# Battery-electric heavy-lift cargo drone

**Who needs it, and why**
- Operators who carry tools and material to sites without a road: a multirotor that lifts a full crate over a short distance.
- Each customer orders one aircraft, often with its own equipment, and wants damaged parts replaced quickly.
- About 10 aircraft a year. This is a premium product: safety and lift come before cost, but long-lead tooling must pay for itself at this number.

**Flight**
- Take-off mass 210 kg, of which 60 kg is payload.
- Peak thrust 4.2 kN, all rotors together.
- Hover for 0.13 h at 210 kg, on no more than 33 kW from the batteries.
- Land under control after the loss of any one motor or half of the battery.

**Cargo and ground handling**
- Carry a 600 x 400 mm transport crate, up to 200 mm high, enclosed and loaded from the side.
- Stay within a 5 m circle with the rotors turning, and within 1.5 m of height.
- Pass through a 3.6 m wide door on a trolley, with nothing removed or folded.
- At least 400 mm of clearance under the body, for landing on grass.
- Survive a 3 g landing at full load.

**Power and safety**
- Battery system of 88.8 V nominal, to suit the operators' chargers.
- Recharge in place within 2 hours; batteries can also be exchanged on site.
- All drives can be cut at the aircraft, and also by someone standing clear of the rotors.

**Environment**
- Outdoor use, with dust and light rain in flight and on the ground.

**Design reasoning**

## What 210 kg asks of the rotors

Hover needs 210 x 9.81 = 2060 N. Losing one motor must not end the flight, which rules out four single rotors. With six, the rotor opposite the dead one idles, and the other four carry 515 N each with their spins still balanced, though steering is unsolved.

Eight rotors in one plane would survive. But with 50 mm between the tips, a 5 m circle holds eight discs of 1.35 m (11.4 m²) or six of 1.63 m (12.6 m²). Six give more area with fewer motors. At that size, though, the frame would be over 3.7 m wide and stick in the door. I settle on 1400 mm propellers on a 2900 mm circle. The frame is then 3242 mm wide.

## Open bays instead of an arm under each motor

A motor on the tip of its own arm is simple, but that arm must resist twist as well as bending, which calls for a closed section. I put the six arms between the motors and hang each motor in the bay on three upright bars, 80 x 20 x 1.5 mm. Each arm tip then has a motor on either side, their twist largely cancels, and a flat web will do. With one motor out it doesn't cancel, which has to be worked out. The price is more joints, and the arms' edges still lie under the rims of the discs.

At 700 N of thrust, each arm tip takes 289 N from each neighbouring motor. A side bar then sees 289 x 0.68 = 197 N m at its outer clamp screw. With the screw's hole deducted, that is 52 MPa.

Tip fittings bolt to a cross axle, and shims take up the span. At the root, a pin slides 3 mm either way in a spherical bearing, so the arms can flex without binding the carrier.

## Arms that end in a ring

Each arm is a 6 mm aluminium web carrying 2 x 289 = 578 N at its tip. At its largest hole the bending stress is 578 x 985 / 12,100 = 47 MPa. Six folded 2 mm bulkheads join the webs into a ring. Two 8 mm spring pins and five M6 bolts hold each root, and flat bars inside the bends stop the bulkheads' ears from being pried open.

Polycarbonate half shells fair the frame and keep out rain. Bushes at the seams take the screws' squeeze off the plastic. Moulded carbon would be lighter, but it needs moulds and curing. Cut plate and tube suit ten aircraft a year and quick repairs. This choice costs mass, as the check shows.

## Direct drive

In hover each rotor gives 343 N. Ideal power is 343^1.5 / √(2 x 1.225 x 1.54) = 3.3 kW; at 68% efficiency the shaft needs 4.8 kW, or 24 N m at 1900 rpm. At 700 N it needs about 49 N m at 2700 rpm. An open outrunner rated at 35 N m, with a 55 N m peak, does this without a gearbox.

Two 6005 bearings stand 34.8 mm apart on a 25 mm steel shaft. The upper one is bonded against a shoulder and takes the thrust; the lower one floats on a wave washer. Eight pins lock the steel flux ring to the aluminium bell, because heat loosens the press fit.

## Two strings, so half can fail

Four 44.4 V, 30 Ah packs form two strings of 88.8 V. They hold 5.33 kWh, and 0.13 h at 33 kW uses 4.3 kWh. A single string would be simpler, but one fault would stop every rotor. Each string has its own 450 A fuse, contactor, converter, hub board and flight controller. If it still gives 80 V, one string alone carries the hover at 33,000 / 80 = 413 A.

Six controllers sit on common busbars, each behind a 250 A fuse. Their motor cables leave under hoods in the lid and follow the radial bars. Both contactor coils run through a stop button on a rear hull wall and through a radio stop receiver. The radio matters because the button lies inboard of the discs, out of safe reach while they turn.

## A thin deck over a clear hold

The deck is 1.5 mm sheet. Doubling it would add about 4.6 kg, so four 85 mm deep joists and six small angles stiffen it instead. The joists end 2 mm above the hatch opening, so a crate that passes the hatch passes under them.

The opening is 480 mm wide and 223 mm high, measured upright. Inside, there is 247 mm between the rails and the joists. The crate is turned to lie across the two rails and lashed to them.

Two 120 mm fans draw air from the hull through a duct and over the controllers' fins. It leaves under the hoods.

## Landing on grass

Two skids, 140 mm wide, carry bent 32 x 2 mm tubes that slope out by 25 degrees. Crossed cords keep the legs from spreading. Gussets under the floor share their bolts with the cargo rails and with stays up to the deck, so landing load bypasses the thin hull flange. Cleats welded into the hull's corners bolt to the arm webs, and the walls then stiffen the ring.

In a 3 g landing, with the cords in place, I allow 2.4 kN on one gusset. With 18.5 mm from the tube's axis to the middle of the plate, its bolt row sees 2400 x 18.5 / 383 = 116 MPa, against a yield of 160 MPa.

## Made without dedicated dies

Hull, deck, lid and brackets are laser-cut 5052 sheet, folded, so bend radii and reliefs shape them. Bars are sawn 6061 tube. Fittings and motor parts are turned or milled 6061; shaft and flux ring are steel. Only the shells need forming tools, two in all. Propellers, wound stators, magnets, packs, controllers and switchgear are bought.

## Assembly and service

The hull is welded first and the nut holes in its flanges are drilled afterwards, so weld distortion doesn't move them. Then come the landing gear, the deck with its electrics fitted on the bench, the ring, the shells, the motor carriers, the long cables and the packs. Propellers go on last.

Four screws free the lid, and its antennas are unplugged. The packs then lift straight out once their clamps and plugs are off. A damaged carrier comes off at two tip bolts and its root lug, with its cables unplugged. Two of the six lugs lie under the hoods, so there the lid comes off first.

## Check against the brief

- **Take-off mass and payload: missed.** The parts add up to an estimated 172 kg ready to fly, not 150 kg. With 60 kg aboard it weighs 232 kg; at 210 kg it carries 38 kg. Carbon bars and shells are the first place to recover this. At least 22 kg must come out, plus what stiffer legs, rails and joists add. The bars weigh about 9 kg and the shells 17 kg, so carbon there, at the price of moulds and curing, can't save it all; a mass budget has to find the rest in other parts. Until then take-off is held to 210 kg, with 38 kg aboard at most.
- **Peak thrust:** not shown yet. 6 x 700 = 4200 N has no margin, and 2700 rpm takes 2700 / 40 = 67.5 V plus losses; the packs' voltage at 1300 A has to be measured.
- **Hover:** 0.13 h on 33 kW is unproven at 210 kg: at an estimated 68% the shafts take 6 x 4.8 = 28.8 kW, which leaves 4.2 kW for all losses, so a run must show it. At 232 kg it takes about 38 kW and lasts 0.11 h.
- **Loss of a motor: missed.** Four rotors need about 36 N m each at 210 kg and 40 N m at 232 kg, over their rating of 35 N m, so it must land soon. The two rotors beside the dead one spin alike, so heading and leaning towards the dead side can't be steered apart: the rotors' tilt or number must change first, then a test must show it.
- **Loss of a string:** to be tested. At 210 kg the other carries about 413 A, within its 450 A fuse, if it holds 80 V. Alone it sags further; below 33,000 / 450 = 73 V, fuse and packs must grow. At 232 kg it carries about 480 A, above its fuse's continuous rating, so this too allows only a prompt landing.
- **Crate:** met, with 80 mm to spare in width and 23 mm in height at the hatch.
- **Own equipment:** can be lashed to the rails. The model has no supply for it; buyers must be asked what they need.
- **Size:** met; 4.3 m over the discs and 1338 mm high. It is 3242 mm wide through the door, once the blades are turned to lie within the frame's width.
- **Ground clearance: missed.** There are 455 mm under the antennas, but the cords between the legs run lower and cross about 260 mm above the ground, 140 mm short of the 400 mm asked for, so tall growth can catch them. A snag at take-off could tip the aircraft, so the legs, their gussets and the cargo rails above them must be made strong and stiff enough to stand without cords; their size has to be worked out, and it adds mass.
- **3 g landing:** to be calculated for legs without cords, including the gussets' bends, then to be tested. The top of each cleat's weld is the place to inspect.
- **Battery voltage:** met, 88.8 V.
- **Charging:** 30 Ah at 20 A takes 1.5 h; balancing time is to be tested. Exchange on site is met, but the lid must come off.
- **Stops:** provided at the hull and by radio; both circuits are to be tested on every aircraft. A stop within reach from outside the discs must be added.
- **Rain and dust:** to be tested. The motors are open and drained, and the lid is vented, not sealed.
- **Cost:** not costed, nor is the payback of the two forming tools, which must be known before they are ordered.

One more weakness is vibration. The deck's lowest mode is estimated at 31 Hz, and the rotors turn at 1900 / 60 = 32 Hz in hover. The rotors must be balanced, and the first aircraft needs a run-up on the ground. The joists must also become stiffer, but not deeper, until that mode lies clear of the rotors' speeds, empty and loaded. Their thickness has to be worked out, and it adds mass.

The model below still has the old joists, the cords and the extra 22 kg. All three hold up its release, as do the rotor layout and the missing stop.

design.py (build123d, millimetres) builds the pieces and their assembly, and ends with product, the parts list, where each made piece names the folder of its shop programs. Its other words: bodies: what moves as one, the first standing still; joins: how the copies of a body hold; joints: a tree, each at 0 in the pose drawn; holds_by: the pair that keeps a setting, or hand, or load; cables: drawn only; order: each copy with the way it comes from, and how far; show: about six seconds of the product at work; carries: the load of its use; yearly: how many are made in a year; spec: the ratings, loads, sizes and flows of such a product; drives: what moves each axis; tools: tool points with their payload; balances: it walks, flies, swims or balances. Part 1 of 4:

FILE: design.py
"""Heavy-lift hexacopter, 210 kg take-off mass: six rotors, each on three bars in a bay of a star frame."""

import functools
from math import acos, asin, atan, atan2, cos, degrees, hypot, radians, sin, tan

from build123d import *


# ---------------------------------------------------------------- layout
# A bay's x runs out through its motor. An arm's s runs along it, w across it.
ROTORS = 6
HALF_BAY = 180 / ROTORS
MOTOR_R = 1450  # centre to a motor
AXLE_S, AXLE_Z = 1760, 1020  # cross axle in an arm's tip
BALL_W = 145  # arm's middle to the ball of a tip fitting
LEAN = 2  # the rotor axes lean outward
SPIN = (1, -1, 1, -1, 1, -1)  # 1: anticlockwise from above
BLADE_ANGLES = (91, 92, 84, 87, 93, 91)

# ---------------------------------------------------------------- frame segments
SHELL_WALL = {1: 1.75, -1: 2}
SHELL_DRAFT = 3
SPLIT_Z, TOP_Z, BELLY_Z, BELLY_SLOPE = 1003, 1046, 867, 7.2
SHELL_X, SEAM_W, SHELL_CORNER, SHELL_EDGE = 610, 4, 15, 6
BAY_X, BAY_R, NECK_S, NECK_W = 755, 590, 1745, 53
FLARE_L, FLARE_R, FLARE_ANGLE = 40, 18, 55  # the wall blends into the barrel
SHOULDERS = {1: (46, 24), -1: (28, 20)}  # width of the rounding at root and tip, upper and lower shell
BARREL_R, BARREL_W, BARREL_SEAM, BARREL_EDGE = 38, 108, 3.6, 5
LAP, LAP_GAP = 10, 0.15  # the upper shell laps over the lower like a box lid, which locates it and takes the adhesive
SHELL_RIM, SHELL_INSET = {1: -LAP, -1: 0}, {1: 0, -1: SHELL_WALL[1] + LAP_GAP}
SKIRT = 20  # the forming tools run on past the split
SEAM_BOLTS = {-1: (865, 965), 1: (1650, 1020)}  # s and z, in the lower and the upper shell
ACCESS_D = 14
DRAIN_X, DRAIN_D = 645, 6  # lets water out at the belly's low end, clear of the hull's rim
LAMP_WIRE = (235, 980, 8)  # y, z and size of the wire holes in the inner wall, beyond the packs' ends
BUSH_HOLE, BUSH_FLANGE, BUSH_L, BUSH_NECK = 14, 22, 12, {1: 4.2, -1: 7.4}  # each neck brings its flange to the wall
BUSH_D = BUSH_HOLE - 0.06
RIB_T, RIB_X, RIB_NOSE, RIB_RIM, RIB_THREAD, RIB_SCREW_Z = 12, 622, 711, 23, 15, (920, 1025)
WEB_T, WEB_S, WEB_SINK, WEB_EYE = 6, 657, 3, 34
WEB_BOLT_S, WEB_BOLT_Z = 673, (885, 920, 955, 990, 1025)
WEB_PIN_D, WEB_PIN_L, WEB_PIN_WALL, WEB_PIN_Z = 8, 24, 1.5, (902.5, 1007.5)  # spring pins ISO 8752, drilled in with the arm tips on a jig
WEB_TAB, TAB_PLAY = (678, 20, 1.2), 0.4  # s, length and depth of the tab that stands in the deck
HORN_S, HORN_W, HORN_Z, HORN_LEAD = 723.5, 24, 1105, (12, 30)  # guides the lid's corner down, with 1 of play
EAR_BAR = (30, 164, 6)  # flat bar with round edges
WEB_HOLES = ((775, 136), (940, 108), (1055, 96), (1158, 86), (1250, 78), (1333, 68), (1407, 60), (1473, 52), (1533, 46), (1586, 40), (1700, 32))  # s and size
SLEEVE_AF, SLEEVE_D, SLEEVE_HEAD, SLEEVE_THREAD = 40, 24.5, 17, 29
TIP_HOLE, TIP_WASHER, SHIM_D, SHIM_T = 14, (24, 13, 2.5), 34, 1  # the bolt floats 1 in its fitting; shims of 0.5 to 2 make up the bay's span
BULK_X, BULK_T, BULK_EAR, BULK_TOP, BULK_FOOT = 570, 2, 31, 22, 39
RING_TOP = TOP_Z + 1
BULK_HOLES = ((-225, -85, 85, 225), 120, 100)  # y, length and height
DECK_A, DECK_T, DECK_Z, DECK_CORNER = 614, 1.5, 862, 35  # apothem, thickness, underside, and the chamfer that passes a cleat
DECK_SCREW_X, DECK_SCREW_Y = 600, (-240, -120, 0, 120, 240)
DUCT, DUCT_T, DUCT_FLANGE = (1134, 250, 32), 0.8, 18
DUCT_SCREW_X, DUCT_SLOT, DUCT_SLOTS = (80, 240, 400, 540), (260, 40), (-87, -29, 29, 87)
JOIST_T, JOIST_H, JOIST_TAPER, JOIST_HEEL = 0.8, 85, 150, 30  # the deck's joists stay above the hatch's opening
JOIST_FLANGE, JOIST_GAUGE, JOIST_RELIEF, JOIST_CORNER = 18, 10, 4, 3  # the gauge runs from a joist's back to its rivets
JOIST_EAR, JOIST_SCREW_Z, JOIST_SLOT = (26, 36), (14, 28), 1.5  # the ear's length and height, and its screws, above the deck
JOIST_END_FLANGE, JOIST_END_GAUGE = 20, 12  # the ear's flange, with room for a socket on its nuts
JOIST_HOLE, JOIST_HOLE_PITCH = 45, 75  # lightening holes
DUCT_JOIST_Y, DUCT_JOIST_RIVETS = 147, (160, 350, 525)
PACK_JOIST_Y, PACK_JOIST_RIVETS = 370, (55, 160, 425, 455)  # it passes between a tray's nut and its rivet
STIFFENER, STIFFENER_RIVETS = (13, 14), (30, 90)  # its foot and its upright leg, which stays 11 under the busbars
STIFFENERS_AT = {62: 0, 261: 0, 437.5: 180}  # x of its rivets, and its turn

# ---------------------------------------------------------------- motor carriers; z from the bars' middle plane
BAR_H, BAR_T, BAR_WALL, BAR_CORNER = 80, 20, 1.5, 2
BAR_START, BAR_SCREWS = 30, (45, 85)  # from the motor's axis
BAR_SLEEVE_D, BAR_SLEEVE_WALL = 12, 2.5
RADIAL_END = 655  # motor to the inner end of the radial bar
BALL_R, BALL_FLAT, BALL_CUP, BALL_SEAT = 24, 17, 32, 3
TIP_WEDGE, ROOT_WEDGE, ROOT_RISE = 53, 30, 12
TONGUE_L, TONGUE_GAP, TONGUE_RELIEF, TONGUE_WINDOW = 60, 0.2, 6.5, (32, 44, 8)
LUG_R, LUG_RISE, LUG_L, LUG_FOOT, LUG_TOE, LUG_BLEND = 17, 16, 70, 56, 1.5, 10
LUG_SCREWS, LUG_HEADS, LUG_WASHER = (42, 62), (11, 6.5), (12, 6.6, 2)  # the washers pass through the shell, so the screws clamp metal only
ROOT_HEAD_D, ROOT_HEAD_L = 32, 6
ROOT_PIN_D, ROOT_SPIGOT_L, ROOT_PLAY = 16, 20, 3  # the spigot slides 3 either way in its ball
JOINT_BORE, JOINT_D, JOINT_BALL, JOINT_B, JOINT_C = 12, 22, 18, 10, 7  # spherical plain bearing GE 12
RING_D, RING_WALL, RING_H = 206, 4, 86
RING_HOLE, RING_HOLES = 50, (0, 50, -50, 114, -114, 150, -150)
PLATE_D, PLATE_T, CLAMP_T, PLATE_ARM, PLATE_RIM = 197.6, 8, 3, 28, 7
PLATE_HUB, CLAMP_HUB, PLATE_BORE = 66, 26, 41
FOOT_PCD, FOOT_SCREWS, PILOT_D, PILOT_L = 110, 4, 58, 4
TIES, TIE_W, TIE_T = (-220, -370, -580), 4.8, 1.3  # cable ties along the radial bar
MOTOR_D, CLIP_AT, CLIP_TURN, CLIP_BASE, CLIP_RISE = 16, (743, 268), 10, 20, 12  # the motor cable, and its clip on the frame
SPLICE_D, SPLICE_X, SLEEVE_END, SLEEVE_FAN = 18, (-265, -175), (-105, -85), 12  # where the motor cable parts into three

# ---------------------------------------------------------------- motors
BELL_D, FLUX_WALL = 210, 3.5
FOOT_Z = BAR_H / 2 + PLATE_T
SEAM_Z, RIM_Z, SEAT_Z = 84, 97, 112  # bell: seam, rim, propeller seat
SPOKES, SPOKE_W, SPOKE_FROM, SPOKE_TO, SPOKE_ROOT = 12, 6, 37, 97, 3.5
BELL_HUB_D, BELL_HUB_Z, BELL_POCKET = 64, 98, 74
FLUX_SPIGOT_D, FLUX_SPIGOT_WALL, FLUX_PRESS = 204, 3, 0.08  # the flux ring's spigot in the bell
RIM_PINS, RIM_PIN_Z, RIM_PIN_D, RIM_PIN_L, RIM_PIN_WALL = 8, 88.5, 3, 6, 0.6  # spring pins ISO 8752
STACK_Z, STACK_H, STATOR_D, STATOR_BORE, SLOTS = 56, 24, 193.6, 150, 36
YOKE, TOOTH_W, SHOE, COIL_T, COIL_END = 5, 7, 2.5, 3, 6
POLES, MAGNET_T = 42, 4
CARRIER_WEB, CARRIER_WALL, CARRIER_LEDGE, CARRIER_LIP = 8, 3.5, 2, 3
VENT_D, VENT_R, VENT_ANGLES = 26, 45, (22, -22, 111, -111)  # air and rain pass through carrier and motor plate, between the bars
BORE_D, BEARING_D, BEARING_W, BEARING_TOP = 25, 47, 12, 93  # ball bearing 6005, clearance C3
INNER_RING_D, OUTER_RING_D = 32, 32.5
WAVE_D, WAVE_BORE, WAVE_T, WAVE_H = 46.6, 39.2, 0.6, 2.2  # wave washer under the floating bearing, 3.9 high when free
BEARING_Z = (FOOT_Z - PILOT_L + WAVE_H, BEARING_TOP - BEARING_W)
COLLAR_D, COLLAR_H, SPIGOT_D, SPIGOT_H = 34, 6, 20, 16
SHAFT_CAP_D, SHAFT_CAP_T = 31, 8  # its screw is tightened to 20 N m
HUB_D, HUB_H, HUB_FLOOR, HUB_WALL, HUB_SLOT, HUB_CAP_T, HUB_EDGE = 112, 35, 6, 6, 64, 6, 1.5
SHAFT_THREAD = 20
HUB_NIP = 0.5  # the cup's wall ends short of the cap, so the bolts clamp the propeller
HUB_PCD, HUB_BOLTS = 50, 6  # propeller flange: 6 x M6 on 50
PROP_Z = SEAT_Z + (HUB_FLOOR + HUB_H) / 2
# radius, chord, twist, thickness, sweep of the section's middle
BLADE = ((44, 56, 0, 25, 0), (64, 60, 4, 24, 0), (110, 85, 21, 20, -6), (180, 102, 22, 16, -12), (300, 114, 18, 13, -14), (450, 102, 14, 11, -12), (570, 84, 12, 8, -9), (650, 62, 11, 6, -7), (686, 36, 10, 4, -8), (700, 10, 10, 2, -12))

# ---------------------------------------------------------------- lid
LID_A, LID_T, LID_Z, EAVE_Z, CROWN_Z, CROWN_A, CROWN_T = 630, 1, 1050, 1195, 1288, 112, 1.5
LID_BEND, LID_SEAM, LID_RELIEF = 1, 0.15, 3
LID_NOTCH = (420, 78)  # cable and air opening under each hood
LID_SCREW_Y, LID_SCREW_Z, LID_SLOT = 280, 1066, (10, 6.6)
HOOD_X, HOOD_TOP, HOOD_KNEE, HOOD_CHEEK, HOOD_W = 742, 1191, 1102, 1074, 716
HOOD_STEP, HOOD_LIP, HOOD_BEVEL = 15, 20, 10
COVER_R, COVER_T, POST_R, POST_H, POST_ANGLES = 120, 3, 104, 40, (90, 210, 330)
WHIP_X, WHIP_Y, WHIP_D, WHIP_H, WHIP_BASE = 606, 330, 22, 44, 3  # stub antennas, each on a bright nut
PUCK_D, PUCK_H = 70, 25  # satellite antenna
GASKET = (690, 12, 6)  # the lid's edge presses it to 4
BRACKET_W, BRACKET_T, BRACKET_H, BRACKET_RIVET_X, BRACKET_PITCH = 44, 2, 30, 583, 24
BRACKET_PLAY, BRACKET_LEAD, BRACKET_SLOPE = 0.3, 12, 30

# ---------------------------------------------------------------- hull and landing gear
HULL_TOP_A, HULL_FOOT_A, HULL_Z, HULL_T, HULL_FLANGE = 638, 545, 500, 1, 50
HULL_TABS, HULL_TAB = (-200, 200), (30, 0.9)  # locate each wall in the floor for welding
CLEAT_T, CLEAT_EAR, CLEAT_ROUND, CLEAT_ANGLE = 2.5, 20, 4, 20  # thickness, the ear's width and corner radius, and the bend
CLEAT_BOLT, CLEAT_WELD = (708, 876), (15, 120)  # s and z of its bolt in the arm web; its weld's ends, down the hull's corner
CLEAT_NOTCH = (11, 8)  # from the bend of the hull's flange to the notch that passes a cleat, and its depth
FLOOR_T, FLOOR_VENT, FLOOR_VENTS = 1, 50, range(-180, 181, 60)
HATCH, HATCH_LAP, HATCH_DOWN, HATCH_PULL, KEYHOLE = (480, 230), 40, 205, 18, (21, 16)
STOP_AT, KEY_AT, CHARGE_AT = (290, 72), (232, 72), (174, 72)  # along and down the service panel, on the hull's rear
GUARD, GUARD_FLANGE = (180, 72, 112), 18
RAIL, RAIL_Y, RAIL_BOLTS = (50, 30, 3), 280, (430, 478)
STAY_W, STAY_T, STAY_LIP, STAY_TAB, STAY_FOOT_X, STAY_SCREW_X = 42, 2, 16, 32, 500, 557
LASH_X, LASH_D = (-360, -120, 120, 360), 10
SKID_X, SKID_L, SKID_W, SKID_T, SKID_TIP, SKID_RISE = 745, 1980, 140, 5, 20, 25
TUBE_D, TUBE_WALL, TUBE_BEND, SPLAY = 32, 2, 96, 25
LEG_TOP, LEG_OVER = 486, 24  # up the slanted plane from the skid to the top bolts; tube beyond them
LEG_PLUG_D, LEG_PLUG_L = TUBE_D - 2 * TUBE_WALL - 0.3, 24
LEG = (-962, -812, -312)  # y of the mouth, the knee and the top bolt
BRACE, BRACE_SADDLE = (-30, 225, 248), 87  # y of its two knees and of its top bolts; the arm behind the front leg
LEG_SLEEVE_D, LEG_SLEEVE_L = 10, 31.2
SADDLE_L, SADDLE_T, SADDLE_WRAP, SADDLE_FOOT, SADDLE_SET, SADDLE_SCREW = 90, 2, 140, 50, 62, 40
GUSSET_W, GUSSET_T, GUSSET_X, GUSSET_L = 110, 5, 410, 62
CORD_D, CORD_SET, CORD_DROP, TENSIONER_D, TENSIONER_L, TENSIONER_FROM = 4, 6, 36, 14, 50, 45

# ---------------------------------------------------------------- electrics on the deck
DECK_TOP = DECK_Z + DECK_T
PACK, PACK_R, PACK_BAYS = (140, 260, 92), 475, (1, 2, 4, 5)
PACK_POLES, PACK_DATA = (-40, 95), (-52, 58)  # x, and y to either side; the socket of its protection board
HANDLE_X, HANDLE, HANDLE_T = -18, (20, 130, 40), 6
SOCKET_D, SOCKET_H, PIN_D, PIN_L, PLUG_D, PLUG_H = 26, 10, 14, 16, 24, 26
TRAY_T, TRAY_L, TRAY_H, TRAY_PLAY, TRAY_RIVETS = 1, 350, 24, 1, (100, 320)
STRAP_W, STRAP_T, STRAP_X, STRAP_SPAN, STRAP_SCREW, PAD_T, PAD_FITTED = 40, 1.5, 15, 261, 156, 3, 2
ESC, ESC_X, ESC_Y, ESC_HOLES = (160, 80, 26), 350, (-82, 0, 82), (130, 60)
FINS, FIN, FIN_PITCH = 13, (104, 1.5, 30), 6  # they hang through the deck into the air duct
ESC_POLES, ESC_MOTOR = ((-50, -22), (-50, 22)), (48, 0)  # plus and minus; the motor cable's gland
ESC_BUSES, ESC_THERMISTOR = ((-10, -24), (-10, 24)), (14, 0)
GLAND_D, GLAND_H = 18, 12
BUS, BUS_Y, BUS_POSTS, BUS_RISE = (380, 25, 5), 36, (-85, 85), 25
FEED_TAP, BRANCH_TAPS = 45, (172, 146, 120)  # x to either side
BUS_TAPS = (0, *(k * x for k in (1, -1) for x in (FEED_TAP, *BRANCH_TAPS)))
CABLE_LUG, STRING_LUG, RETURN_LUG = (2.5, 18, 12, 26), (3.5, 24, 18, 30), (1, 20, 10, 20)  # palm, reach, barrel and height
BRANCH_FUSE, BRANCH_BLADE, BRANCH_PITCH = (22, 30, 20), (18, 2), 56
CONTACTOR, FUSE, CONVERTER = (84, 56, 62), (120, 40, 44), (110, 60, 30)
CONTACTOR_AT, FUSE_AT, CONVERTER_AT = (-20, -235), (155, -235), (-150, -200)
CONTACTOR_HOLES, FUSE_HOLES, CONVERTER_HOLES = 68, 60, 90
CONTACTOR_POLE, FUSE_POLE, CONVERTER_POLE = 15, 42, 40
FAN_X, FAN_S, FAN_T, FAN_P, FAN_BORE = 505, 120, 38, 105, 115.6  # 120 mm fan
GROMMET_AT, GROMMET_HOLE, GROMMET_BORE = {"service": (66, 586), "floor": (0, 495)}, 30, 24
AVIONICS, AVIONICS_T, AVIONICS_POSTS, AVIONICS_POST_H, BUFFER = (310, 250), 2, (186, 210), 130, 15
AVIONICS_Z = DECK_TOP + AVIONICS_POST_H + BUFFER
PILOT, PILOT_AT, RADIO, RADIO_AT = (44, 94, 22), (-125, -68), (34, 58, 14), (-125, 16)  # and turned half round
RECEIVER, RECEIVER_AT = (42, 58, 18), (-125, 85)  # the heading receiver; turned half round, the stop receiver
BOARD, BOARD_T, BOARD_AT, BOARD_HOLES, BOARD_RISE, BOARD_CORNER = (140, 90), 1.6, (0, -68), (130, 80), 8, 3
SOCKETS = {  # the middle of each plug on a hub board
    "converter": (-50, -35), "pack 1": (-34, -37), "contactor": (-16, -35), "lamp 1": (2, -35), "lamp 2": (16, -35), "pack 2": (31, -37), "fan": (49, -35),
    "pilot": (-61, 0), "remote": (62, -12), "stop": (62, 10), "sensor 1": (-9, 37), "sensor 2": (9, 37),
    **{f"esc {k + 1}": (x, 37) for k, x in enumerate((52, 40, 28, -28, -40, -52))},
}
RANGE, RANGE_AT, RANGE_HOLES = (56, 36, 34), (0, 465), 44  # it looks down inboard of where the rear cords cross
AERIALS_AT = ((70, 545), (-70, 545), (0, 597))  # under the floor: the two radios' and the stop receiver's
LAMP_ANGLE, LAMP_Z, LAMP, LAMP_PAD = 21.5, 966, (38, 40, 22), 3  # round the bay's arc from its middle

# ================================================================ places and features used throughout
UP = (Align.CENTER, Align.CENTER, Align.MIN)
DOWN = (Align.CENTER, Align.CENTER, Align.MAX)
FROM_EDGE = (Align.CENTER, Align.MIN)
CLEAR = {3: 3.2, 4: 4.5, 5: 5.5, 6: 6.6, 8: 9, 12: 12.5}
PITCH = {3: 0.5, 4: 0.7, 5: 0.8, 6: 1, 8: 1.25, 12: 1.75}
TAP_DRILL = {3: 2.5, 4: 3.3, 5: 4.2, 6: 5, 8: 6.8, 12: 10.2}
CLINCH_HOLE = {3: 4.2, 5: 6.4}
SUNK_HEAD = {5: 11.2, 6: 13.44}
RIVET_HOLE, LEAD_IN = 4.1, 0.5
SIDES = (1, -1)


def polar(r, angle, z=0):
    return Vector(r * cos(radians(angle)), r * sin(radians(angle)), z)


def on_arm(s, w, z=0, side=1):
    """A point of the arm on that side of a bay, in the bay's frame; w counts into the bay."""
    return polar(s, side * HALF_BAY, z) + polar(w, side * (HALF_BAY - 90))


def at(place, x=0, y=0, z=0):
    """Where a point of a placed piece lies."""
    return (place * Pos(x, y, z)).position


def grid(x, y):
    return [(i * x / 2, k * y / 2) for i in SIDES for k in SIDES]


def facing(point, way):
    """A place whose z points along way."""
    return Plane(point, z_dir=way).location


def across(s, w, z, side):
    return facing(on_arm(s, w, z, side), on_arm(0, 1, 0, side))


def belly(x):
    return BELLY_Z + (x - SHELL_X) * tan(radians(BELLY_SLOPE))


BAYS = [Rot(0, 0, 2 * HALF_BAY * k) for k in range(ROTORS)]
ARMS = [bay * Rot(0, 0, HALF_BAY) for bay in BAYS]
HALVES = [Rot(0, 0, 0), Rot(0, 0, 180)]
FLIP = Rot(180, 0, 0)
BALL = on_arm(AXLE_S, BALL_W, AXLE_Z)
CARRIER = Pos(BALL.X, 0, AXLE_Z) * Rot(0, LEAN, 0) * Pos(MOTOR_R - BALL.X, 0, 0)  # in its bay
BAR_ANGLE = degrees(atan2(BALL.Y, BALL.X - MOTOR_R))
BALL_REACH = hypot(BALL.Y, BALL.X - MOTOR_R)
BAR_ANGLES = (BAR_ANGLE, -BAR_ANGLE, 180)
ROOT_BALL = CARRIER * Rot(0, 0, 180) * Pos(RADIAL_END + ROOT_WEDGE, 0, ROOT_RISE)
RIB_TOP = TOP_Z - SPLIT_Z - SHELL_WALL[1]
LUG_X, LUG_Z = ROOT_BALL.position.X - BALL_FLAT - ROOT_PLAY, SPLIT_Z + RIB_TOP + LUG_WASHER[2] + LUG_RISE  # the lug's face and axis


def setback(angle, radius, t):
    """From the outer corner of a fold to the start of its radius."""
    return (radius + t) * tan(radians(abs(angle)) / 2)


def fold(plane, middle, way, width, angle, radius, t):
    """Adds a bend to the sheet that lies on plane, along the edge through middle, leaving it towards way.
    Returns the plane of the flange beyond, with y pointing away from the bend."""
    edge = plane.location * Pos(*middle) * Rot(0, 0, way - 90)
    pivot = t + radius if angle > 0 else -radius
    with BuildSketch(Plane(edge * Rot(90, 0, 0))) as section:
        Rectangle(width, t, align=FROM_EDGE)
    revolve(section.sketch, Axis((0, 0, pivot), (1 if angle > 0 else -1, 0, 0)).located(edge), abs(angle))
    return Plane(edge * Pos(0, 0, pivot) * Rot(angle, 0, 0) * Pos(0, 0, -pivot))


def turned(*points):
    """Revolves the outline (radius, z) about z."""
    with BuildSketch(Plane.XZ) as outline:
        with BuildLine():
            Polyline(*points, close=True)
        make_face()
    return revolve(outline.sketch, Axis.Z)


def drilled(d, depth):
    """Cuts a blind hole down from each place, with the drill's point."""
    Cylinder(d / 2, depth, align=DOWN, mode=Mode.SUBTRACT)
    with Locations((0, 0, -depth)):
        Cone(0, d / 2, 0.3 * d, align=DOWN, mode=Mode.SUBTRACT)


def tapped(d, depth):
    """Cuts a blind thread down from each place, drilled three pitches deeper."""
    Cylinder(d / 2, depth, align=DOWN, mode=Mode.SUBTRACT)
    drilled(TAP_DRILL[d], depth + 3 * PITCH[d])


# ================================================================ frame
GAUGES = (BAY_X, on_arm(NECK_S, NECK_W).X)  # where the root's and the tip's section stand
EAR_HOLES = [(z, CLEAR[6]) for z in WEB_BOLT_Z] + [(z, WEB_PIN_D) for z in WEB_PIN_Z]


def shell_depth(side, x):
    return TOP_Z - SPLIT_Z if side > 0 else SPLIT_Z - belly(x)


def shell_skin(side, wall=0.0):
    """The plane of a half shell's flat top or sloping belly, facing out of it."""
    lean = 0 if side > 0 else BELLY_SLOPE
    return Plane((SHELL_X, 0, side * shell_depth(side, SHELL_X)), z_dir=(sin(radians(lean)), 0, side * cos(radians(lean)))).offset(-wall)


def shoulder(width, depth, wall, inset):
    """Inset and height of the bay wall, from below the rim over an ellipse to beyond the skin."""
    draft, last = tan(radians(SHELL_DRAFT)), radians(84)
    high, rows = depth / sin(last), []
    for a in (last * k / 7 for k in range(8)):
        run = Vector(width * sin(a) + high * cos(a) * draft, high * cos(a)).normalized()
        rows.append(Vector(inset + width * (1 - cos(a)) + high * sin(a) * draft + wall * run.Y, high * sin(a) - wall * run.X))
    return [*(rows[0] - Vector(draft, 1) * (SKIRT + 2) * k for k in (1, 0.5)), *rows, rows[-1] + run * width / 6]


def bay_outline(side, root, tip):
    """One level of the bay: an arc at the root, and two lines out to the arm tips, where they flare."""
    centre, radius, neck = Vector(BAY_X + BAY_R, 0), BAY_R + root.X, on_arm(NECK_S, NECK_W - tip.X)
    normal = degrees(atan2(neck.Y, neck.X - centre.X) + acos(radius / (neck - centre).length))
    pivot = neck + polar(FLARE_L, normal + 90) - polar(FLARE_R + tip.X, normal)
    flare = [pivot + polar(FLARE_R + tip.X, normal - k * FLARE_ANGLE / 2) for k in range(3)]
    rise = (tip.Y - root.Y) / (GAUGES[1] - GAUGES[0])

    def lifted(p, hand=1):
        return Vector(p.X, hand * p.Y, side * (root.Y + rise * (p.X - GAUGES[0])))

    touch, end = centre + polar(radius, normal), flare[2] + polar(3 * BARREL_R, normal - FLARE_ANGLE - 90)
    arcs = [(lifted(touch, -1), lifted(centre - Vector(radius, 0)), lifted(touch)), *([lifted(p, hand) for p in flare] for hand in SIDES)]
    lines = [(lifted(end), lifted(end, -1)), *((lifted(a, hand), lifted(b, hand)) for a, b in ((touch, flare[0]), (flare[2], end)) for hand in SIDES)]
    return Wire([*(Edge.make_three_point_arc(*arc) for arc in arcs), *(Edge.make_line(*line) for line in lines)])


def barrel_body(side, wall):
    """One half of the cross barrel at an arm's tip; x along the arm, y across."""
    draft, inset = radians(SHELL_DRAFT), wall + SHELL_INSET[side]
    r, rise = BARREL_R - inset, AXLE_Z - SPLIT_Z
    half = r / cos(draft) + rise * tan(draft)
    with BuildPart() as barrel:
        with BuildSketch(Plane.XZ):
            with BuildLine():
                foot = half + SKIRT * tan(draft)
                if side > 0:
                    left, right = ((AXLE_S + k * r * cos(draft), rise + r * sin(draft)) for k in (-1, 1))
                    Polyline(left, (AXLE_S - foot, -SKIRT), (AXLE_S + foot, -SKIRT), right)
                    ThreePointArc(right, (AXLE_S, rise + r), left)
                else:
                    deep = [shell_depth(-1, on_arm(AXLE_S + k * half, 0).X) + 1.5 - wall for k in (-1, 1)]
                    floor = [(AXLE_S + k * (half - d * tan(draft)), -d) for k, d in zip((-1, 1), deep)]
                    FilletPolyline((AXLE_S - foot, SKIRT), *floor, (AXLE_S + foot, SKIRT), radius=BARREL_EDGE + 2 - wall)
                    Line((AXLE_S - foot, SKIRT), (AXLE_S + foot, SKIRT))
            make_face()
        extrude(amount=BARREL_W + SKIRT, both=True)
        for w, way in ((BARREL_SEAM + inset, 1), (BARREL_W - inset, -1)):
            split(bisect_by=Plane((AXLE_S, -w, 0), z_dir=(0, -way * cos(draft), -side * sin(draft))))
        ends = barrel.faces().filter_by(lambda f: abs(f.normal_at().Y) > 0.9)
        fillet([e for e in ends.edges() if side * e.center().Z > 1 - SKIRT], BARREL_EDGE - wall)
    return barrel.part.rotate(Axis.Z, HALF_BAY)


@functools.cache
def shell_body(side, wall=0.0):
    """The solid form of the upper (1) or lower (-1) half of a segment, run on past the split at z = 0. With wall: its inside."""
    back = wall + SHELL_INSET[side] - SKIRT * tan(radians(SHELL_DRAFT))
    corner = (SHELL_X + back - (SEAM_W + back) * sin(radians(HALF_BAY))) / cos(radians(HALF_BAY))
    levels = zip(*(shoulder(width, shell_depth(side, x), wall, SHELL_INSET[side]) for width, x in zip(SHOULDERS[side], GAUGES)))
    bay, barrel = Solid.make_loft([bay_outline(side, root, tip) for root, tip in levels]), barrel_body(side, wall)
    with BuildPart() as body:
        with BuildSketch(Plane.XY.offset(-side * SKIRT)) as plan:
            half = [(corner, SEAM_W + back), (NECK_S, SEAM_W + back), (NECK_S, BARREL_W)]
            Polygon(*(on_arm(*p, side=-1) for p in half), *(on_arm(*p) for p in half[::-1]), align=None)
            fillet(plan.vertices(), SHELL_CORNER - back)
        extrude(amount=side * (SKIRT + shell_depth(side, SHELL_X) + 1), taper=SHELL_DRAFT)
        split(bisect_by=shell_skin(side, wall), keep=Keep.BOTTOM)
        fillet(body.faces().sort_by(Axis.Z)[-(side > 0)].edges(), SHELL_EDGE - wall)
        add(bay, mode=Mode.SUBTRACT)
        add([barrel, barrel.mirror(Plane.XZ)])
    return body.part


def shell_holes(side):
    """Start, direction, size and depth of every hole in a half shell."""
    s, z = SEAM_BOLTS[side]
    holes = [(Vector(SHELL_X, 0, RIB_SCREW_Z[side > 0] - SPLIT_Z), Vector(1, 0, 0), BAR_SLEEVE_D + 0.1, 14)]
    for hand in SIDES:
        inward = on_arm(0, -1, 0, hand)
        holes.append((on_arm(s, 0, z - SPLIT_Z, hand), -inward, BUSH_HOLE, 16))
        holes.append((on_arm(s, 60 if side > 0 else 185, z - SPLIT_Z, hand), inward, ACCESS_D, 40 if side > 0 else 55))
        if side > 0:
            holes.append((on_arm(AXLE_S, 0, AXLE_Z - SPLIT_Z, hand), -inward, SLEEVE_D + 0.5, 12))
            holes.append((on_arm(AXLE_S, BARREL_W, AXLE_Z - SPLIT_Z, hand), inward, SLEEVE_D + 0.5, 12))
    if side > 0:
        return holes + [(Vector(LUG_X - x, 0, TOP_Z - SPLIT_Z), Vector(0, 0, -1), LUG_WASHER[0] + 0.5, 8) for x in LUG_SCREWS]
    holes.append((Vector(DRAIN_X, 0, BELLY_Z - SPLIT_Z), Vector(0, 0, 1), DRAIN_D, 12))
    return holes + [(Vector(SHELL_X, hand * LAMP_WIRE[0], LAMP_WIRE[1] - SPLIT_Z), Vector(1, 0, 0), LAMP_WIRE[2], 12) for hand in SIDES]


def half_shell(side):
    outside, inside = shell_body(side), shell_body(side, SHELL_WALL[side])
    with BuildPart() as shell:
        add(outside)
        split(bisect_by=Plane.XY.offset(SHELL_RIM[side]), keep=Keep.TOP if side > 0 else Keep.BOTTOM)
        add(inside, mode=Mode.SUBTRACT)
        add([Solid.make_cylinder(d / 2, depth, Plane(start, z_dir=way)) for start, way, d, depth in shell_holes(side)], mode=Mode.SUBTRACT)
    return shell.part


def make_upper_shell():
    return half_shell(1)


def make_lower_shell():
    return half_shell(-1)


def bush_outline(side):
    neck, flange, c = BUSH_NECK[side], BUSH_FLANGE / 2, 0.4
    return (BUSH_D / 2 - c, 0), (BUSH_D / 2, c), (BUSH_D / 2, neck), (flange, neck), (flange, BUSH_L - c), (flange - c, BUSH_L)


def seam_bush(side, bore):
    with BuildPart() as bush:  # takes the seam screw's squeeze off the shell
        turned((bore / 2, 0), *bush_outline(side), (bore / 2, BUSH_L))
    return bush.part


def make_plain_bush():
    return seam_bush(-1, CLEAR[6])


def make_tapped_bush():
    return seam_bush(-1, 6)


def make_upper_plain_bush():
    return seam_bush(1, CLEAR[6])


def make_upper_tapped_bush():
    return seam_bush(1, 6)


# the mouth of each thread in a root rib, and the way out of it
RIB_MOUTHS = [(Vector(LUG_X - x, RIB_TOP, RIB_T / 2), Vector(0, 1, 0)) for x in LUG_SCREWS] + [(Vector(RIB_X, z - SPLIT_Z, RIB_T / 2), Vector(-1, 0, 0)) for z in RIB_SCREW_Z]
RIB_SPACER_L = RIB_X - BULK_X - BULK_T


def make_root_rib():
    """A bracket inside a segment, which leads the root lug's load to the bulkhead; x as in the bay, y up from the split."""
    under, foot = RIB_TOP - RIB_RIM, RIB_SCREW_Z[0] - SPLIT_Z - RIB_T
    with BuildPart() as rib:
        with BuildSketch():
            Polygon((RIB_X, foot), (RIB_X + RIB_RIM, foot), (RIB_NOSE, under), (RIB_NOSE, RIB_TOP), (RIB_X, RIB_TOP), align=None)
            with BuildSketch(mode=Mode.SUBTRACT) as window:
                Polygon((RIB_X + RIB_RIM, foot + 2 * RIB_T), (RIB_NOSE - 14, under), (RIB_X + RIB_RIM, under), align=None)
                fillet(window.vertices(), 6)
        extrude(amount=RIB_T)
        with Locations(*[facing(*mouth) for mouth in RIB_MOUTHS]):
            tapped(6, RIB_THREAD)
    return rib.part


def make_rib_spacer():
    return sleeve(RIB_SPACER_L)  # passes through the shell


def make_arm_web():
    """The beam between two segments; x along the arm, y up."""
    top, heel = TOP_Z - WEB_SINK, DECK_A / cos(radians(HALF_BAY))

    def low(s):
        return belly(on_arm(s, 0).X) + WEB_SINK

    with BuildPart() as web:
        with BuildSketch():
            horn = (HORN_S, top), (HORN_S, HORN_Z - HORN_LEAD[1]), (HORN_S - HORN_LEAD[0], HORN_Z), (HORN_S - HORN_W, HORN_Z), (HORN_S - HORN_W, top)
            Polygon((WEB_S, DECK_TOP), (heel, DECK_TOP), (heel + 20, low(heel + 20)), (AXLE_S + WEB_EYE, low(AXLE_S + WEB_EYE)), (AXLE_S + WEB_EYE, AXLE_Z), (AXLE_S, top), *horn, (WEB_S, top), align=None)
            with Locations((WEB_TAB[0], DECK_TOP)):
                Rectangle(WEB_TAB[1], 2 * WEB_TAB[2])
            with Locations((AXLE_S, AXLE_Z)):
                Circle(WEB_EYE)
                Circle(CLEAR[12] / 2, mode=Mode.SUBTRACT)
            for s, d in WEB_HOLES:
                with Locations((s, (top + low(s)) / 2)):
                    Circle(d / 2, mode=Mode.SUBTRACT)
            with Locations(*SEAM_BOLTS.values(), CLEAT_BOLT):
                Circle(CLEAR[6] / 2, mode=Mode.SUBTRACT)
            for z, d in EAR_HOLES:
                with Locations((WEB_BOLT_S, z)):
                    Circle(d / 2, mode=Mode.SUBTRACT)
        extrude(amount=WEB_T)
    return web.part


# along a bulkhead to the screws of a duct joist, and of a pack joist; all six bulkheads have both
JOIST_SCREW_Y = (DUCT_JOIST_Y + JOIST_END_GAUGE, (BULK_X * cos(radians(HALF_BAY)) - PACK_JOIST_Y) / sin(radians(HALF_BAY)) + JOIST_END_GAUGE)


def make_bulkhead():
    """One side of the ring that takes the arms' bending, in its bay's frame."""
    t, high = BULK_T, RING_TOP - DECK_TOP
    corner = BULK_X * tan(radians(HALF_BAY)) - WEB_T / 2 / cos(radians(HALF_BAY))
    corner_s = BULK_X * cos(radians(HALF_BAY)) + corner * sin(radians(HALF_BAY))
    ear, lip, relief = setback(60, t, t), setback(90, t, t), 7
    face = Plane((BULK_X, 0, DECK_TOP + high / 2), x_dir=(0, 1, 0), z_dir=(1, 0, 0))
    with BuildPart() as bulkhead:
        with BuildSketch(face):
            Rectangle(2 * (corner - ear), high - 2 * relief)
            Rectangle(2 * (corner - relief), high - 2 * lip)
            with Locations(*[(y, 0) for y in BULK_HOLES[0]]):
                SlotOverall(*BULK_HOLES[1:], mode=Mode.SUBTRACT)
            with Locations(*[(0, z - face.origin.Z) for z in RIB_SCREW_Z]):
                Circle(CLEAR[6] / 2, mode=Mode.SUBTRACT)
            with Locations(*[(hand * y, z - high / 2) for hand in SIDES for y in JOIST_SCREW_Y for z in JOIST_SCREW_Z]):
                Circle(CLEAR[4] / 2, mode=Mode.SUBTRACT)
        extrude(amount=t)
        for hand in SIDES:
            with BuildSketch(fold(face, (hand * (corner - ear), 0), 90 - 90 * hand, high - 2 * relief, 60, t, t)):
                Rectangle(high - 2 * relief, BULK_EAR - ear, align=FROM_EDGE)
                for z, d in EAR_HOLES:
                    with Locations((hand * (face.origin.Z - z), WEB_BOLT_S - corner_s - ear)):
                        Circle(d / 2, mode=Mode.SUBTRACT)
            extrude(amount=t)
        with BuildSketch(fold(face, (0, high / 2 - lip), 90, 2 * (corner - relief), 90, t, t)):
            Rectangle(2 * (corner - relief), BULK_TOP - lip, align=FROM_EDGE)
            with Locations(*[(hand * LID_SCREW_Y + k * BRACKET_PITCH / 2, BRACKET_RIVET_X - BULK_X - lip) for hand in SIDES for k in SIDES]):
                Circle(RIVET_HOLE / 2, mode=Mode.SUBTRACT)
        extrude(amount=t)
        with BuildSketch(fold(face, (0, lip - high / 2), -90, 2 * (corner - relief), 90, t, t)):
            Rectangle(2 * (corner - relief), BULK_FOOT - lip, align=FROM_EDGE)
            with Locations(*[(y, DECK_SCREW_X - BULK_X - lip) for y in DECK_SCREW_Y]):
                Circle(CLEAR[5] / 2, mode=Mode.SUBTRACT)
        extrude(amount=t)
    return bulkhead.part


EAR_BAR_Z = (WEB_BOLT_Z[0] + WEB_BOLT_Z[-1]) / 2


def make_ear_bar():
    """Lies in the bend of a bulkhead's ear, so that the ring's pull can't pry the ear open."""
    wide, long, t = EAR_BAR
    with BuildPart() as backing:
        with BuildSketch(Plane.XZ):
            RectangleRounded(wide, t, BULK_T, align=FROM_EDGE)
        extrude(amount=long / 2, both=True)
        for z, d in EAR_HOLES:
            with Locations((0, z - EAR_BAR_Z)):
                Hole(d / 2)
    return backing.part


TIP_SLEEVE_L = BALL_W - BALL_FLAT - SHIM_T - WEB_T / 2


def make_tip_sleeve():
    """Two of these, on one stud, clamp the web's eye and carry a bar fitting on each head."""
    neck = TIP_SLEEVE_L - SLEEVE_HEAD
    with BuildPart() as axle:
        with BuildSketch(Plane.XY.offset(neck)):
            RegularPolygon(SLEEVE_AF / 2, 6, major_radius=False)
        extrude(amount=SLEEVE_HEAD)
        turned((0, 0), (SLEEVE_D / 2 - 1, 0), (SLEEVE_D / 2, 1), (SLEEVE_D / 2, neck), (0, neck))
        with Locations((0, 0, TIP_SLEEVE_L), Rot(180, 0, 0)):
            tapped(12, SLEEVE_THREAD)
    return axle.part


def washer(outside, bore, t):
    with BuildPart() as ring:
        with BuildSketch():
            Circle(outside / 2)
            Circle(bore / 2, mode=Mode.SUBTRACT)
        extrude(amount=t)
    return ring.part


def make_tip_shim():
    return washer(SHIM_D, TIP_HOLE, SHIM_T)


def make_lug_washer():
    return washer(*LUG_WASHER)


LUG_SCREW_SPOTS = [facing((0, LUG_R, -x), (0, 1, 0)) for x in LUG_SCREWS]


def lug_section():
    """A round boss that blends into its foot."""
    with BuildSketch() as section:
        with Locations((0, -LUG_RISE)):
            Rectangle(LUG_FOOT, LUG_TOE, align=FROM_EDGE)
            Rectangle(2 * LUG_R, LUG_RISE, align=FROM_EDGE)
        fillet(section.vertices().filter_by(lambda v: abs(v.X) < LUG_R + 0.1 and -LUG_RISE < v.Y < 0), LUG_BLEND)
        with BuildLine():
            ThreePointArc((LUG_R, 0), (0, LUG_R), (-LUG_R, 0))
            Line((-LUG_R, 0), (LUG_R, 0))
        make_face()
    return section.sketch


def make_root_lug():
    """The boss on a segment that holds the root pin; y up, z out to the motor."""
    with BuildPart() as lug:
        extrude(lug_section(), LUG_L, (0, 0, -1))
        Hole(ROOT_PIN_D / 2)
        with Locations(*LUG_SCREW_SPOTS):
            CounterBoreHole(CLEAR[6] / 2, LUG_HEADS[0] / 2, LUG_HEADS[1])
    return lug.part


PIN_SHANK, PIN_SPIGOT = ROOT_PIN_D / 2 - 0.04, JOINT_BORE / 2 - 0.04
# the root pin's outline from its tip back to its head
ROOT_PIN = ((PIN_SPIGOT - 1, ROOT_SPIGOT_L), (PIN_SPIGOT, ROOT_SPIGOT_L - 2), (PIN_SPIGOT, 0), (PIN_SHANK - LEAD_IN, 0), (PIN_SHANK, -LEAD_IN), (PIN_SHANK, -LUG_L), (ROOT_HEAD_D / 2, -LUG_L))


def make_root_pin():
    """Its spigot slides in the root fitting's ball, so the carrier tilts and the arms flex without binding."""
    r, end = ROOT_HEAD_D / 2, -LUG_L - ROOT_HEAD_L
    with BuildPart() as pin:
        turned((0, ROOT_SPIGOT_L), *ROOT_PIN, (r, end + 1), (r - 1, end), (0, end))
        with Locations(*LUG_SCREW_SPOTS):
            Hole(CLEAR[6] / 2)
    return pin.part


# ================================================================ motor carriers
def bar(end):
    with BuildPart() as tube:
        with BuildSketch(Plane.YZ.offset(BAR_START)):
            RectangleRounded(BAR_T, BAR_H, BAR_CORNER)
            RectangleRounded(BAR_T - 2 * BAR_WALL, BAR_H - 2 * BAR_WALL, BAR_CORNER - BAR_WALL, mode=Mode.SUBTRACT)
        extrude(amount=end - BAR_START)
        with Locations(*[(x, 0) for x in BAR_SCREWS]):
            Hole(BAR_SLEEVE_D / 2 + 0.05)
    return tube.part


def make_side_bar():
    return bar(BALL_REACH - TIP_WEDGE)


def make_radial_bar():
    return bar(RADIAL_END)


def sleeve(length):
    with BuildPart() as spacer:
        with BuildSketch():
            Circle(BAR_SLEEVE_D / 2)
            Circle(BAR_SLEEVE_D / 2 - BAR_SLEEVE_WALL, mode=Mode.SUBTRACT)
        extrude(amount=length / 2, both=True)
    return spacer.part


def make_bar_sleeve():
    return sleeve(BAR_H)  # keeps a clamp screw from crushing the bar


TONGUE_H, TONGUE_T = BAR_H - 2 * (BAR_WALL + TONGUE_GAP), BAR_T - 2 * (BAR_WALL + TONGUE_GAP)


def wedge_edges(wedge, rise):
    """The wedge's two corners at the bar, and where its edges touch the ball."""
    corners = [Vector(-wedge, k * BAR_H / 2 - rise) for k in SIDES]
    return corners, [polar(BALL_R, degrees(atan2(c.Y, c.X) - k * acos(BALL_R / c.length))) for c, k in zip(corners, SIDES)]


def fitting_blank(wedge, rise):
    """Tongue, wedge and ball; the ball at the origin, the bar along -x and rise below it in y."""
    corners, touch = wedge_edges(wedge, rise)
    with BuildPart() as blank:
        with BuildSketch():
            with BuildLine():
                Polyline(touch[0], *corners, touch[1])
                ThreePointArc(touch[1], (BALL_R, 0), touch[0])
            make_face()
        extrude(amount=BAR_T / 2, both=True)
        Sphere(BALL_R - 0.01)  # its girth is the wedge's straight edge
        with BuildSketch() as tongue:
            with Locations((-wedge - TONGUE_L / 2, -rise)):
                Rectangle(TONGUE_L, TONGUE_H)
                chamfer(tongue.vertices().group_by(Axis.X)[0], 3)
                RectangleRounded(*TONGUE_WINDOW, mode=Mode.SUBTRACT)
            with Locations(*[(-wedge - TONGUE_RELIEF, k * TONGUE_H / 2 - rise) for k in SIDES]):
                Circle(TONGUE_RELIEF - 0.01, mode=Mode.SUBTRACT)  # lets the bar seat on the shoulder
        extrude(amount=TONGUE_T / 2, both=True)
    return blank.part


def tip_place(side):
    return CARRIER * Rot(0, 0, side * BAR_ANGLE) * Pos(BALL_REACH, 0, 0) * Rot(90, 0, 0)


def tip_axle(side):
    """The arm's cross axle, as a tip fitting sees it, pointing at the screw's head."""
    return (tip_place(side).inverse() * across(AXLE_S, BALL_W + 1, AXLE_Z, side)).position


def tip_fitting(side):
    blank, axle = fitting_blank(TIP_WEDGE, 0), Plane((0, 0, 0), z_dir=tip_axle(side))
    with BuildPart() as fitting:
        add(blank)
        split(bisect_by=axle.offset(-BALL_FLAT))
        with Locations(axle.offset(BALL_SEAT)):
            Cylinder(BALL_CUP / 2, TIP_WEDGE, align=UP, mode=Mode.SUBTRACT)
            Cylinder(TIP_HOLE / 2, BALL_R, align=DOWN, mode=Mode.SUBTRACT)
    return fitting.part


def make_left_tip_fitting():
    return tip_fitting(1)


def make_right_tip_fitting():
    return tip_fitting(-1)


JOINT_SEAT, JOINT_DEEP = JOINT_D - 0.02, (JOINT_B + JOINT_C) / 2  # 22 M7
ROOT_PLACE = ROOT_BALL * Rot(90, 0, 0)
ROOT_SOCKET = Plane((ROOT_PLACE.inverse() * Pos(LUG_X + ROOT_PLAY, 0, LUG_Z)).position, z_dir=polar(1, -LEAN))


def make_root_fitting():
    blank = fitting_blank(ROOT_WEDGE, ROOT_RISE)
    with BuildPart() as fitting:
        add(blank)
        split(bisect_by=ROOT_SOCKET, keep=Keep.BOTTOM)
        with Locations(ROOT_SOCKET):
            Cylinder(JOINT_SEAT / 2, JOINT_DEEP, align=DOWN, mode=Mode.SUBTRACT)
            Cone(JOINT_SEAT / 2, JOINT_SEAT / 2 + LEAD_IN, LEAD_IN, align=DOWN, mode=Mode.SUBTRACT)
            drilled(JOINT_BALL, ROOT_SPIGOT_L + 2)
    return fitting.part


RING_SLOT = (BAR_T + 0.3, BAR_H + 0.3)


def make_motor_ring():
    r, h, c = RING_D / 2, RING_H / 2, LEAD_IN
    with BuildPart() as ring:
        turned((r - RING_WALL, -h), (r - c, -h), (r, c - h), (r, h - c), (r - c, h), (r - RING_WALL, h))
        with Locations(*[facing(polar(r, a), polar(1, a)) for a in RING_HOLES]):
            Cylinder(RING_HOLE / 2, 4 * RING_WALL, align=DOWN, mode=Mode.SUBTRACT)
        with BuildSketch(*[Plane.YZ.rotated((0, 0, a)) for a in BAR_ANGLES]):
            RectangleRounded(*RING_SLOT, BAR_CORNER)
        extrude(amount=r, mode=Mode.SUBTRACT)
    return ring.part

def spider(hub):
    """A disc with a window between each two bars."""
    with BuildSketch() as windows:
        Circle(PLATE_D / 2 - PLATE_RIM)
        Circle(hub, mode=Mode.SUBTRACT)
        with Locations(*[Rot(0, 0, a) for a in BAR_ANGLES]):
            Rectangle(PLATE_D, PLATE_ARM, align=(Align.MIN, Align.CENTER), mode=Mode.SUBTRACT)
        fillet(windows.vertices(), 7)
    with BuildSketch() as disc:
        Circle(PLATE_D / 2)
        add(windows.sketch, mode=Mode.SUBTRACT)
    return disc.sketch


CLAMP_SCREWS = [polar(r, a) for a in BAR_ANGLES for r in BAR_SCREWS]
FOOT_HOLES = [polar(FOOT_PCD / 2, 360 / FOOT_SCREWS * (k + 0.5)) for k in range(FOOT_SCREWS)]
VENTS = [polar(VENT_R, a) for a in VENT_ANGLES]


def make_motor_plate():
    with BuildPart() as plate:
        extrude(spider(PLATE_HUB), -PLATE_T)
        CounterBoreHole(PLATE_BORE / 2, PILOT_D / 2, PILOT_L)
        with Locations(*CLAMP_SCREWS):
            Hole(6 / 2)
        with Locations(*FOOT_HOLES):
            Hole(CLEAR[5] / 2)
        with Locations(*VENTS):
            Hole(VENT_D / 2)
    return plate.part


def make_clamp_plate():
    with BuildPart() as plate:
        extrude(spider(CLAMP_HUB), CLAMP_T)
        with Locations(*CLAMP_SCREWS):
            Hole(CLEAR[6] / 2)
    return plate.part


# ================================================================ motors; carrier, flux ring, bell and shaft at their height above the bars' middle plane
FLUX_BORE = BELL_D - 2 * FLUX_WALL
CARRIER_HUB, CARRIER_TOP = PILOT_D / 2 - 0.02, BEARING_TOP + CARRIER_LIP
CARRIER_RIM = STATOR_BORE / 2 - 0.03  # room for the retaining compound
CARRIER_SEAT = BEARING_D / 2 + 0.012  # 47 H7: the upper bearing is bonded against the shoulder, the lower one floats
CARRIER_FOOT = FOOT_Z - PILOT_L + 0.3  # the pilot ends short of the plate's recess


def make_stator_carrier():
    hub, seat, rim, c = CARRIER_HUB, CARRIER_SEAT, CARRIER_RIM, LEAD_IN
    foot, web, top = CARRIER_FOOT, FOOT_Z + CARRIER_WEB, STACK_Z + STACK_H
    with BuildPart() as carrier:
        turned((seat, foot + c), (seat + c, foot), (hub - c, foot), (hub, foot + c), (hub, FOOT_Z), (rim + CARRIER_LEDGE, FOOT_Z), (rim + CARRIER_LEDGE, STACK_Z), (rim, STACK_Z),
               (rim, top - c), (rim - c, top), (rim - CARRIER_WALL, top), (rim - CARRIER_WALL, web), (hub, web), (hub, CARRIER_TOP),
               (PLATE_BORE / 2, CARRIER_TOP), (PLATE_BORE / 2, BEARING_TOP), (seat, BEARING_TOP))
        with Locations(*FOOT_HOLES):
            Hole(5 / 2)
        with Locations(*VENTS):
            Hole(VENT_D / 2)
    return carrier.part


RIM_PIN_SPOTS = [facing(polar(BELL_D / 2, a, RIM_PIN_Z), polar(1, a)) for a in range(0, 360, 360 // RIM_PINS)]
FLUX_TOP, FLUX_NECK = BEARING_TOP - 0.3, FLUX_SPIGOT_D / 2 - FLUX_SPIGOT_WALL
# the flux ring's section: its spigot from the top down to the seam, and its bore from the foot up past the magnets' shoulder
FLUX_SPIGOT = ((FLUX_SPIGOT_D / 2 - LEAD_IN, FLUX_TOP), (FLUX_SPIGOT_D / 2, FLUX_TOP - LEAD_IN), (FLUX_SPIGOT_D / 2, SEAM_Z), (BELL_D / 2 - LEAD_IN, SEAM_Z), (BELL_D / 2, SEAM_Z - LEAD_IN))
FLUX_INSIDE = ((FLUX_BORE / 2 + LEAD_IN, FOOT_Z), (FLUX_BORE / 2, FOOT_Z + LEAD_IN), (FLUX_BORE / 2, STACK_Z + STACK_H), (FLUX_NECK, STACK_Z + STACK_H), (FLUX_NECK, FLUX_TOP))


def rim_pin_holes():
    """The pins carry the torque when heat loosens the bell's grip on the flux ring."""
    with Locations(*RIM_PIN_SPOTS):
        Cylinder(RIM_PIN_D / 2, RIM_PIN_L + 1, align=DOWN, mode=Mode.SUBTRACT)


def make_flux_ring():
    with BuildPart() as ring:
        turned(*FLUX_SPIGOT, (BELL_D / 2, FOOT_Z + LEAD_IN), (BELL_D / 2 - LEAD_IN, FOOT_Z), *FLUX_INSIDE)
        rim_pin_holes()
    return ring.part


# the bell's section: its outside from the rim in to the seat, its inside from the pocket in to the boss, and its skirt round the flux ring
BELL_OUTSIDE = ((BELL_D / 2, RIM_Z - 2), (BELL_D / 2 - 2, RIM_Z), (SPOKE_TO - 3, RIM_Z), (SPOKE_TO - 9, RIM_Z + 5), (SPOKE_TO - 20, RIM_Z + 8), (BELL_HUB_D / 2, RIM_Z + 9), (BELL_HUB_D / 2, SEAT_Z))
BELL_INSIDE = ((BELL_POCKET, BEARING_TOP), (BELL_POCKET, BELL_HUB_Z), (INNER_RING_D / 2 - 0.5, BELL_HUB_Z), (INNER_RING_D / 2 - 0.5, BEARING_TOP))
SKIRT_R = (FLUX_SPIGOT_D - FLUX_PRESS) / 2
BELL_SKIRT = ((SKIRT_R + LEAD_IN, SEAM_Z), (SKIRT_R, SEAM_Z + LEAD_IN), (SKIRT_R, BEARING_TOP))
BELL_BORE = ((COLLAR_D / 2 + 0.25, SEAT_Z), (COLLAR_D / 2 + 0.25, SEAT_Z - COLLAR_H), (BORE_D / 2 - 0.02 + LEAD_IN, SEAT_Z - COLLAR_H), (BORE_D / 2 - 0.02, SEAT_Z - COLLAR_H - LEAD_IN), (BORE_D / 2 - 0.02, BEARING_TOP))
HUB_HOLES = [polar(HUB_PCD / 2, 360 / HUB_BOLTS * k) for k in range(HUB_BOLTS)]


def bell_window():
    with BuildSketch() as window:
        Circle(SPOKE_TO)
        Circle(SPOKE_FROM, mode=Mode.SUBTRACT)
        Polygon((0, 0), polar(BELL_D, -180 / SPOKES), polar(BELL_D, 180 / SPOKES), align=None, mode=Mode.INTERSECT)
        with Locations(*[Rot(0, 0, k * 180 / SPOKES) for k in SIDES]):
            Rectangle(2 * BELL_D, SPOKE_W, mode=Mode.SUBTRACT)
        fillet(window.vertices(), SPOKE_ROOT)
    return window.sketch


def make_rotor_bell():
    window = bell_window()
    with BuildPart() as bell:
        turned(*BELL_SKIRT[::-1], (BELL_D / 2, SEAM_Z), *BELL_OUTSIDE, *BELL_BORE, *BELL_INSIDE[::-1])
        with BuildSketch():
            with PolarLocations(0, SPOKES):
                add(window)
        extrude(amount=SEAT_Z, mode=Mode.SUBTRACT)
        with Locations(*HUB_HOLES):
            Hole(6 / 2)
        rim_pin_holes()
    return bell.part


SHAFT_R, SHAFT_FOOT, SHAFT_TOP, SPIGOT_R, COLLAR_Z = BORE_D / 2 + 0.004, BEARING_Z[0] + 0.5, SEAT_Z + SPIGOT_H, SPIGOT_D / 2 - 0.02, (SEAT_Z - COLLAR_H, SEAT_Z - 0.3)  # 25 k5


def make_motor_shaft():
    r, foot, spigot, top = SHAFT_R, SHAFT_FOOT, SPIGOT_R, SHAFT_TOP
    with BuildPart() as shaft:
        turned((0, foot), (r - LEAD_IN, foot), (r, foot + 1), (r, COLLAR_Z[0]), (COLLAR_D / 2, COLLAR_Z[0]), (COLLAR_D / 2, COLLAR_Z[1]), (spigot, COLLAR_Z[1]), (spigot, top - 1), (spigot - 1, top), (0, top))
        with Locations(Pos(0, 0, foot) * Rot(180, 0, 0)):
            tapped(8, SHAFT_THREAD)
    return shaft.part


INNER_SPACER = (INNER_RING_D - 2, BORE_D + 0.3, BEARING_Z[1] - BEARING_Z[0] - BEARING_W)
SHAFT_CAP, SPACER_EDGE = (SHAFT_CAP_D, CLEAR[8], SHAFT_CAP_T), 0.3


def tube(outside, bore, length):
    c = SPACER_EDGE
    with BuildPart() as ring:
        turned((bore / 2, 0), (outside / 2 - c, 0), (outside / 2, c), (outside / 2, length - c), (outside / 2 - c, length), (bore / 2, length))
    return ring.part


def make_inner_spacer():
    return tube(*INNER_SPACER)


def make_shaft_cap():
    return tube(*SHAFT_CAP)


HUB_RIM = HUB_H - HUB_NIP


def make_hub_cup():
    r = HUB_D / 2
    with BuildPart() as cup:
        turned((SPIGOT_D / 2, 0), (r - HUB_EDGE, 0), (r, HUB_EDGE), (r, HUB_RIM), (r - HUB_WALL, HUB_RIM), (r - HUB_WALL, HUB_FLOOR), (SPIGOT_D / 2, HUB_FLOOR))
        with Locations((0, 0, HUB_FLOOR)):
            Box(HUB_D, HUB_SLOT, HUB_H, align=UP, mode=Mode.SUBTRACT)  # the blades leave here
        with Locations(*HUB_HOLES):
            Hole(CLEAR[6] / 2)
    return cup.part


def make_hub_cap():
    r = HUB_D / 2
    with BuildPart() as cap:
        turned((0, 0), (r, 0), (r, HUB_CAP_T - HUB_EDGE), (r - HUB_EDGE, HUB_CAP_T), (0, HUB_CAP_T))
        with Locations(*HUB_HOLES):
            Hole(CLEAR[6] / 2)
    return cap.part


def blade_section(r, chord, twist, thick, sweep):
    """A cambered aerofoil across x, its nose towards +y; at the root it is an oval."""
    foil = min(max((r - BLADE[1][0]) / (BLADE[3][0] - BLADE[1][0]), 0), 1)
    place = Pos(r, sweep, sweep * sin(radians(twist))) * Rot(twist, 0, 0)
    points = []
    for a in (radians(k * 20) for k in range(18)):
        u = cos(a)
        points.append((place * Pos(0, chord / 2 * u, thick / 2 * sin(a) * (1 + 0.6 * foil * u) + 0.035 * foil * chord * (1 - u * u))).position)
    return Wire([Edge.make_spline(points, periodic=True, parameters=list(range(19)))])


@functools.cache
def make_propeller():
    """Two blades in one carbon moulding, for an anticlockwise rotor."""
    blade = Solid.make_loft([blade_section(*row) for row in BLADE])
    with BuildPart() as propeller:
        with BuildSketch():
            RectangleRounded(2 * BLADE[0][0] + 16, HUB_SLOT - 0.6, 8)
        extrude(amount=(HUB_H - HUB_FLOOR) / 2, both=True)
        add([blade, blade.rotate(Axis.Z, 180)])
        Hole(SPIGOT_D / 2)
        with Locations(*HUB_HOLES):
            Hole(CLEAR[6] / 2)
    return propeller.part


def make_clockwise_propeller():
    other = make_propeller()
    with BuildPart() as propeller:
        add(other)
        mirror(about=Plane.XZ, mode=Mode.REPLACE)
    return propeller.part


# ================================================================ lid
ROOF = degrees(atan((CROWN_Z - EAVE_Z) / (LID_A - CROWN_A)))
APEX_Z = CROWN_Z + CROWN_A * tan(radians(ROOF))
RIDGE = 2 * degrees(asin(sin(radians(ROOF)) * sin(radians(HALF_BAY))))
FACET = Plane((0, 0, APEX_Z), x_dir=(0, 1, 0), z_dir=(-sin(radians(ROOF)), 0, -cos(radians(ROOF))))  # outside of the roof over +x; y runs down it
WHIPS = [FACET.location * Pos(k * WHIP_Y, WHIP_X / cos(radians(ROOF))) * Rot(180, 0, 0) for k in SIDES]
WHIP_HOLE = 6.5
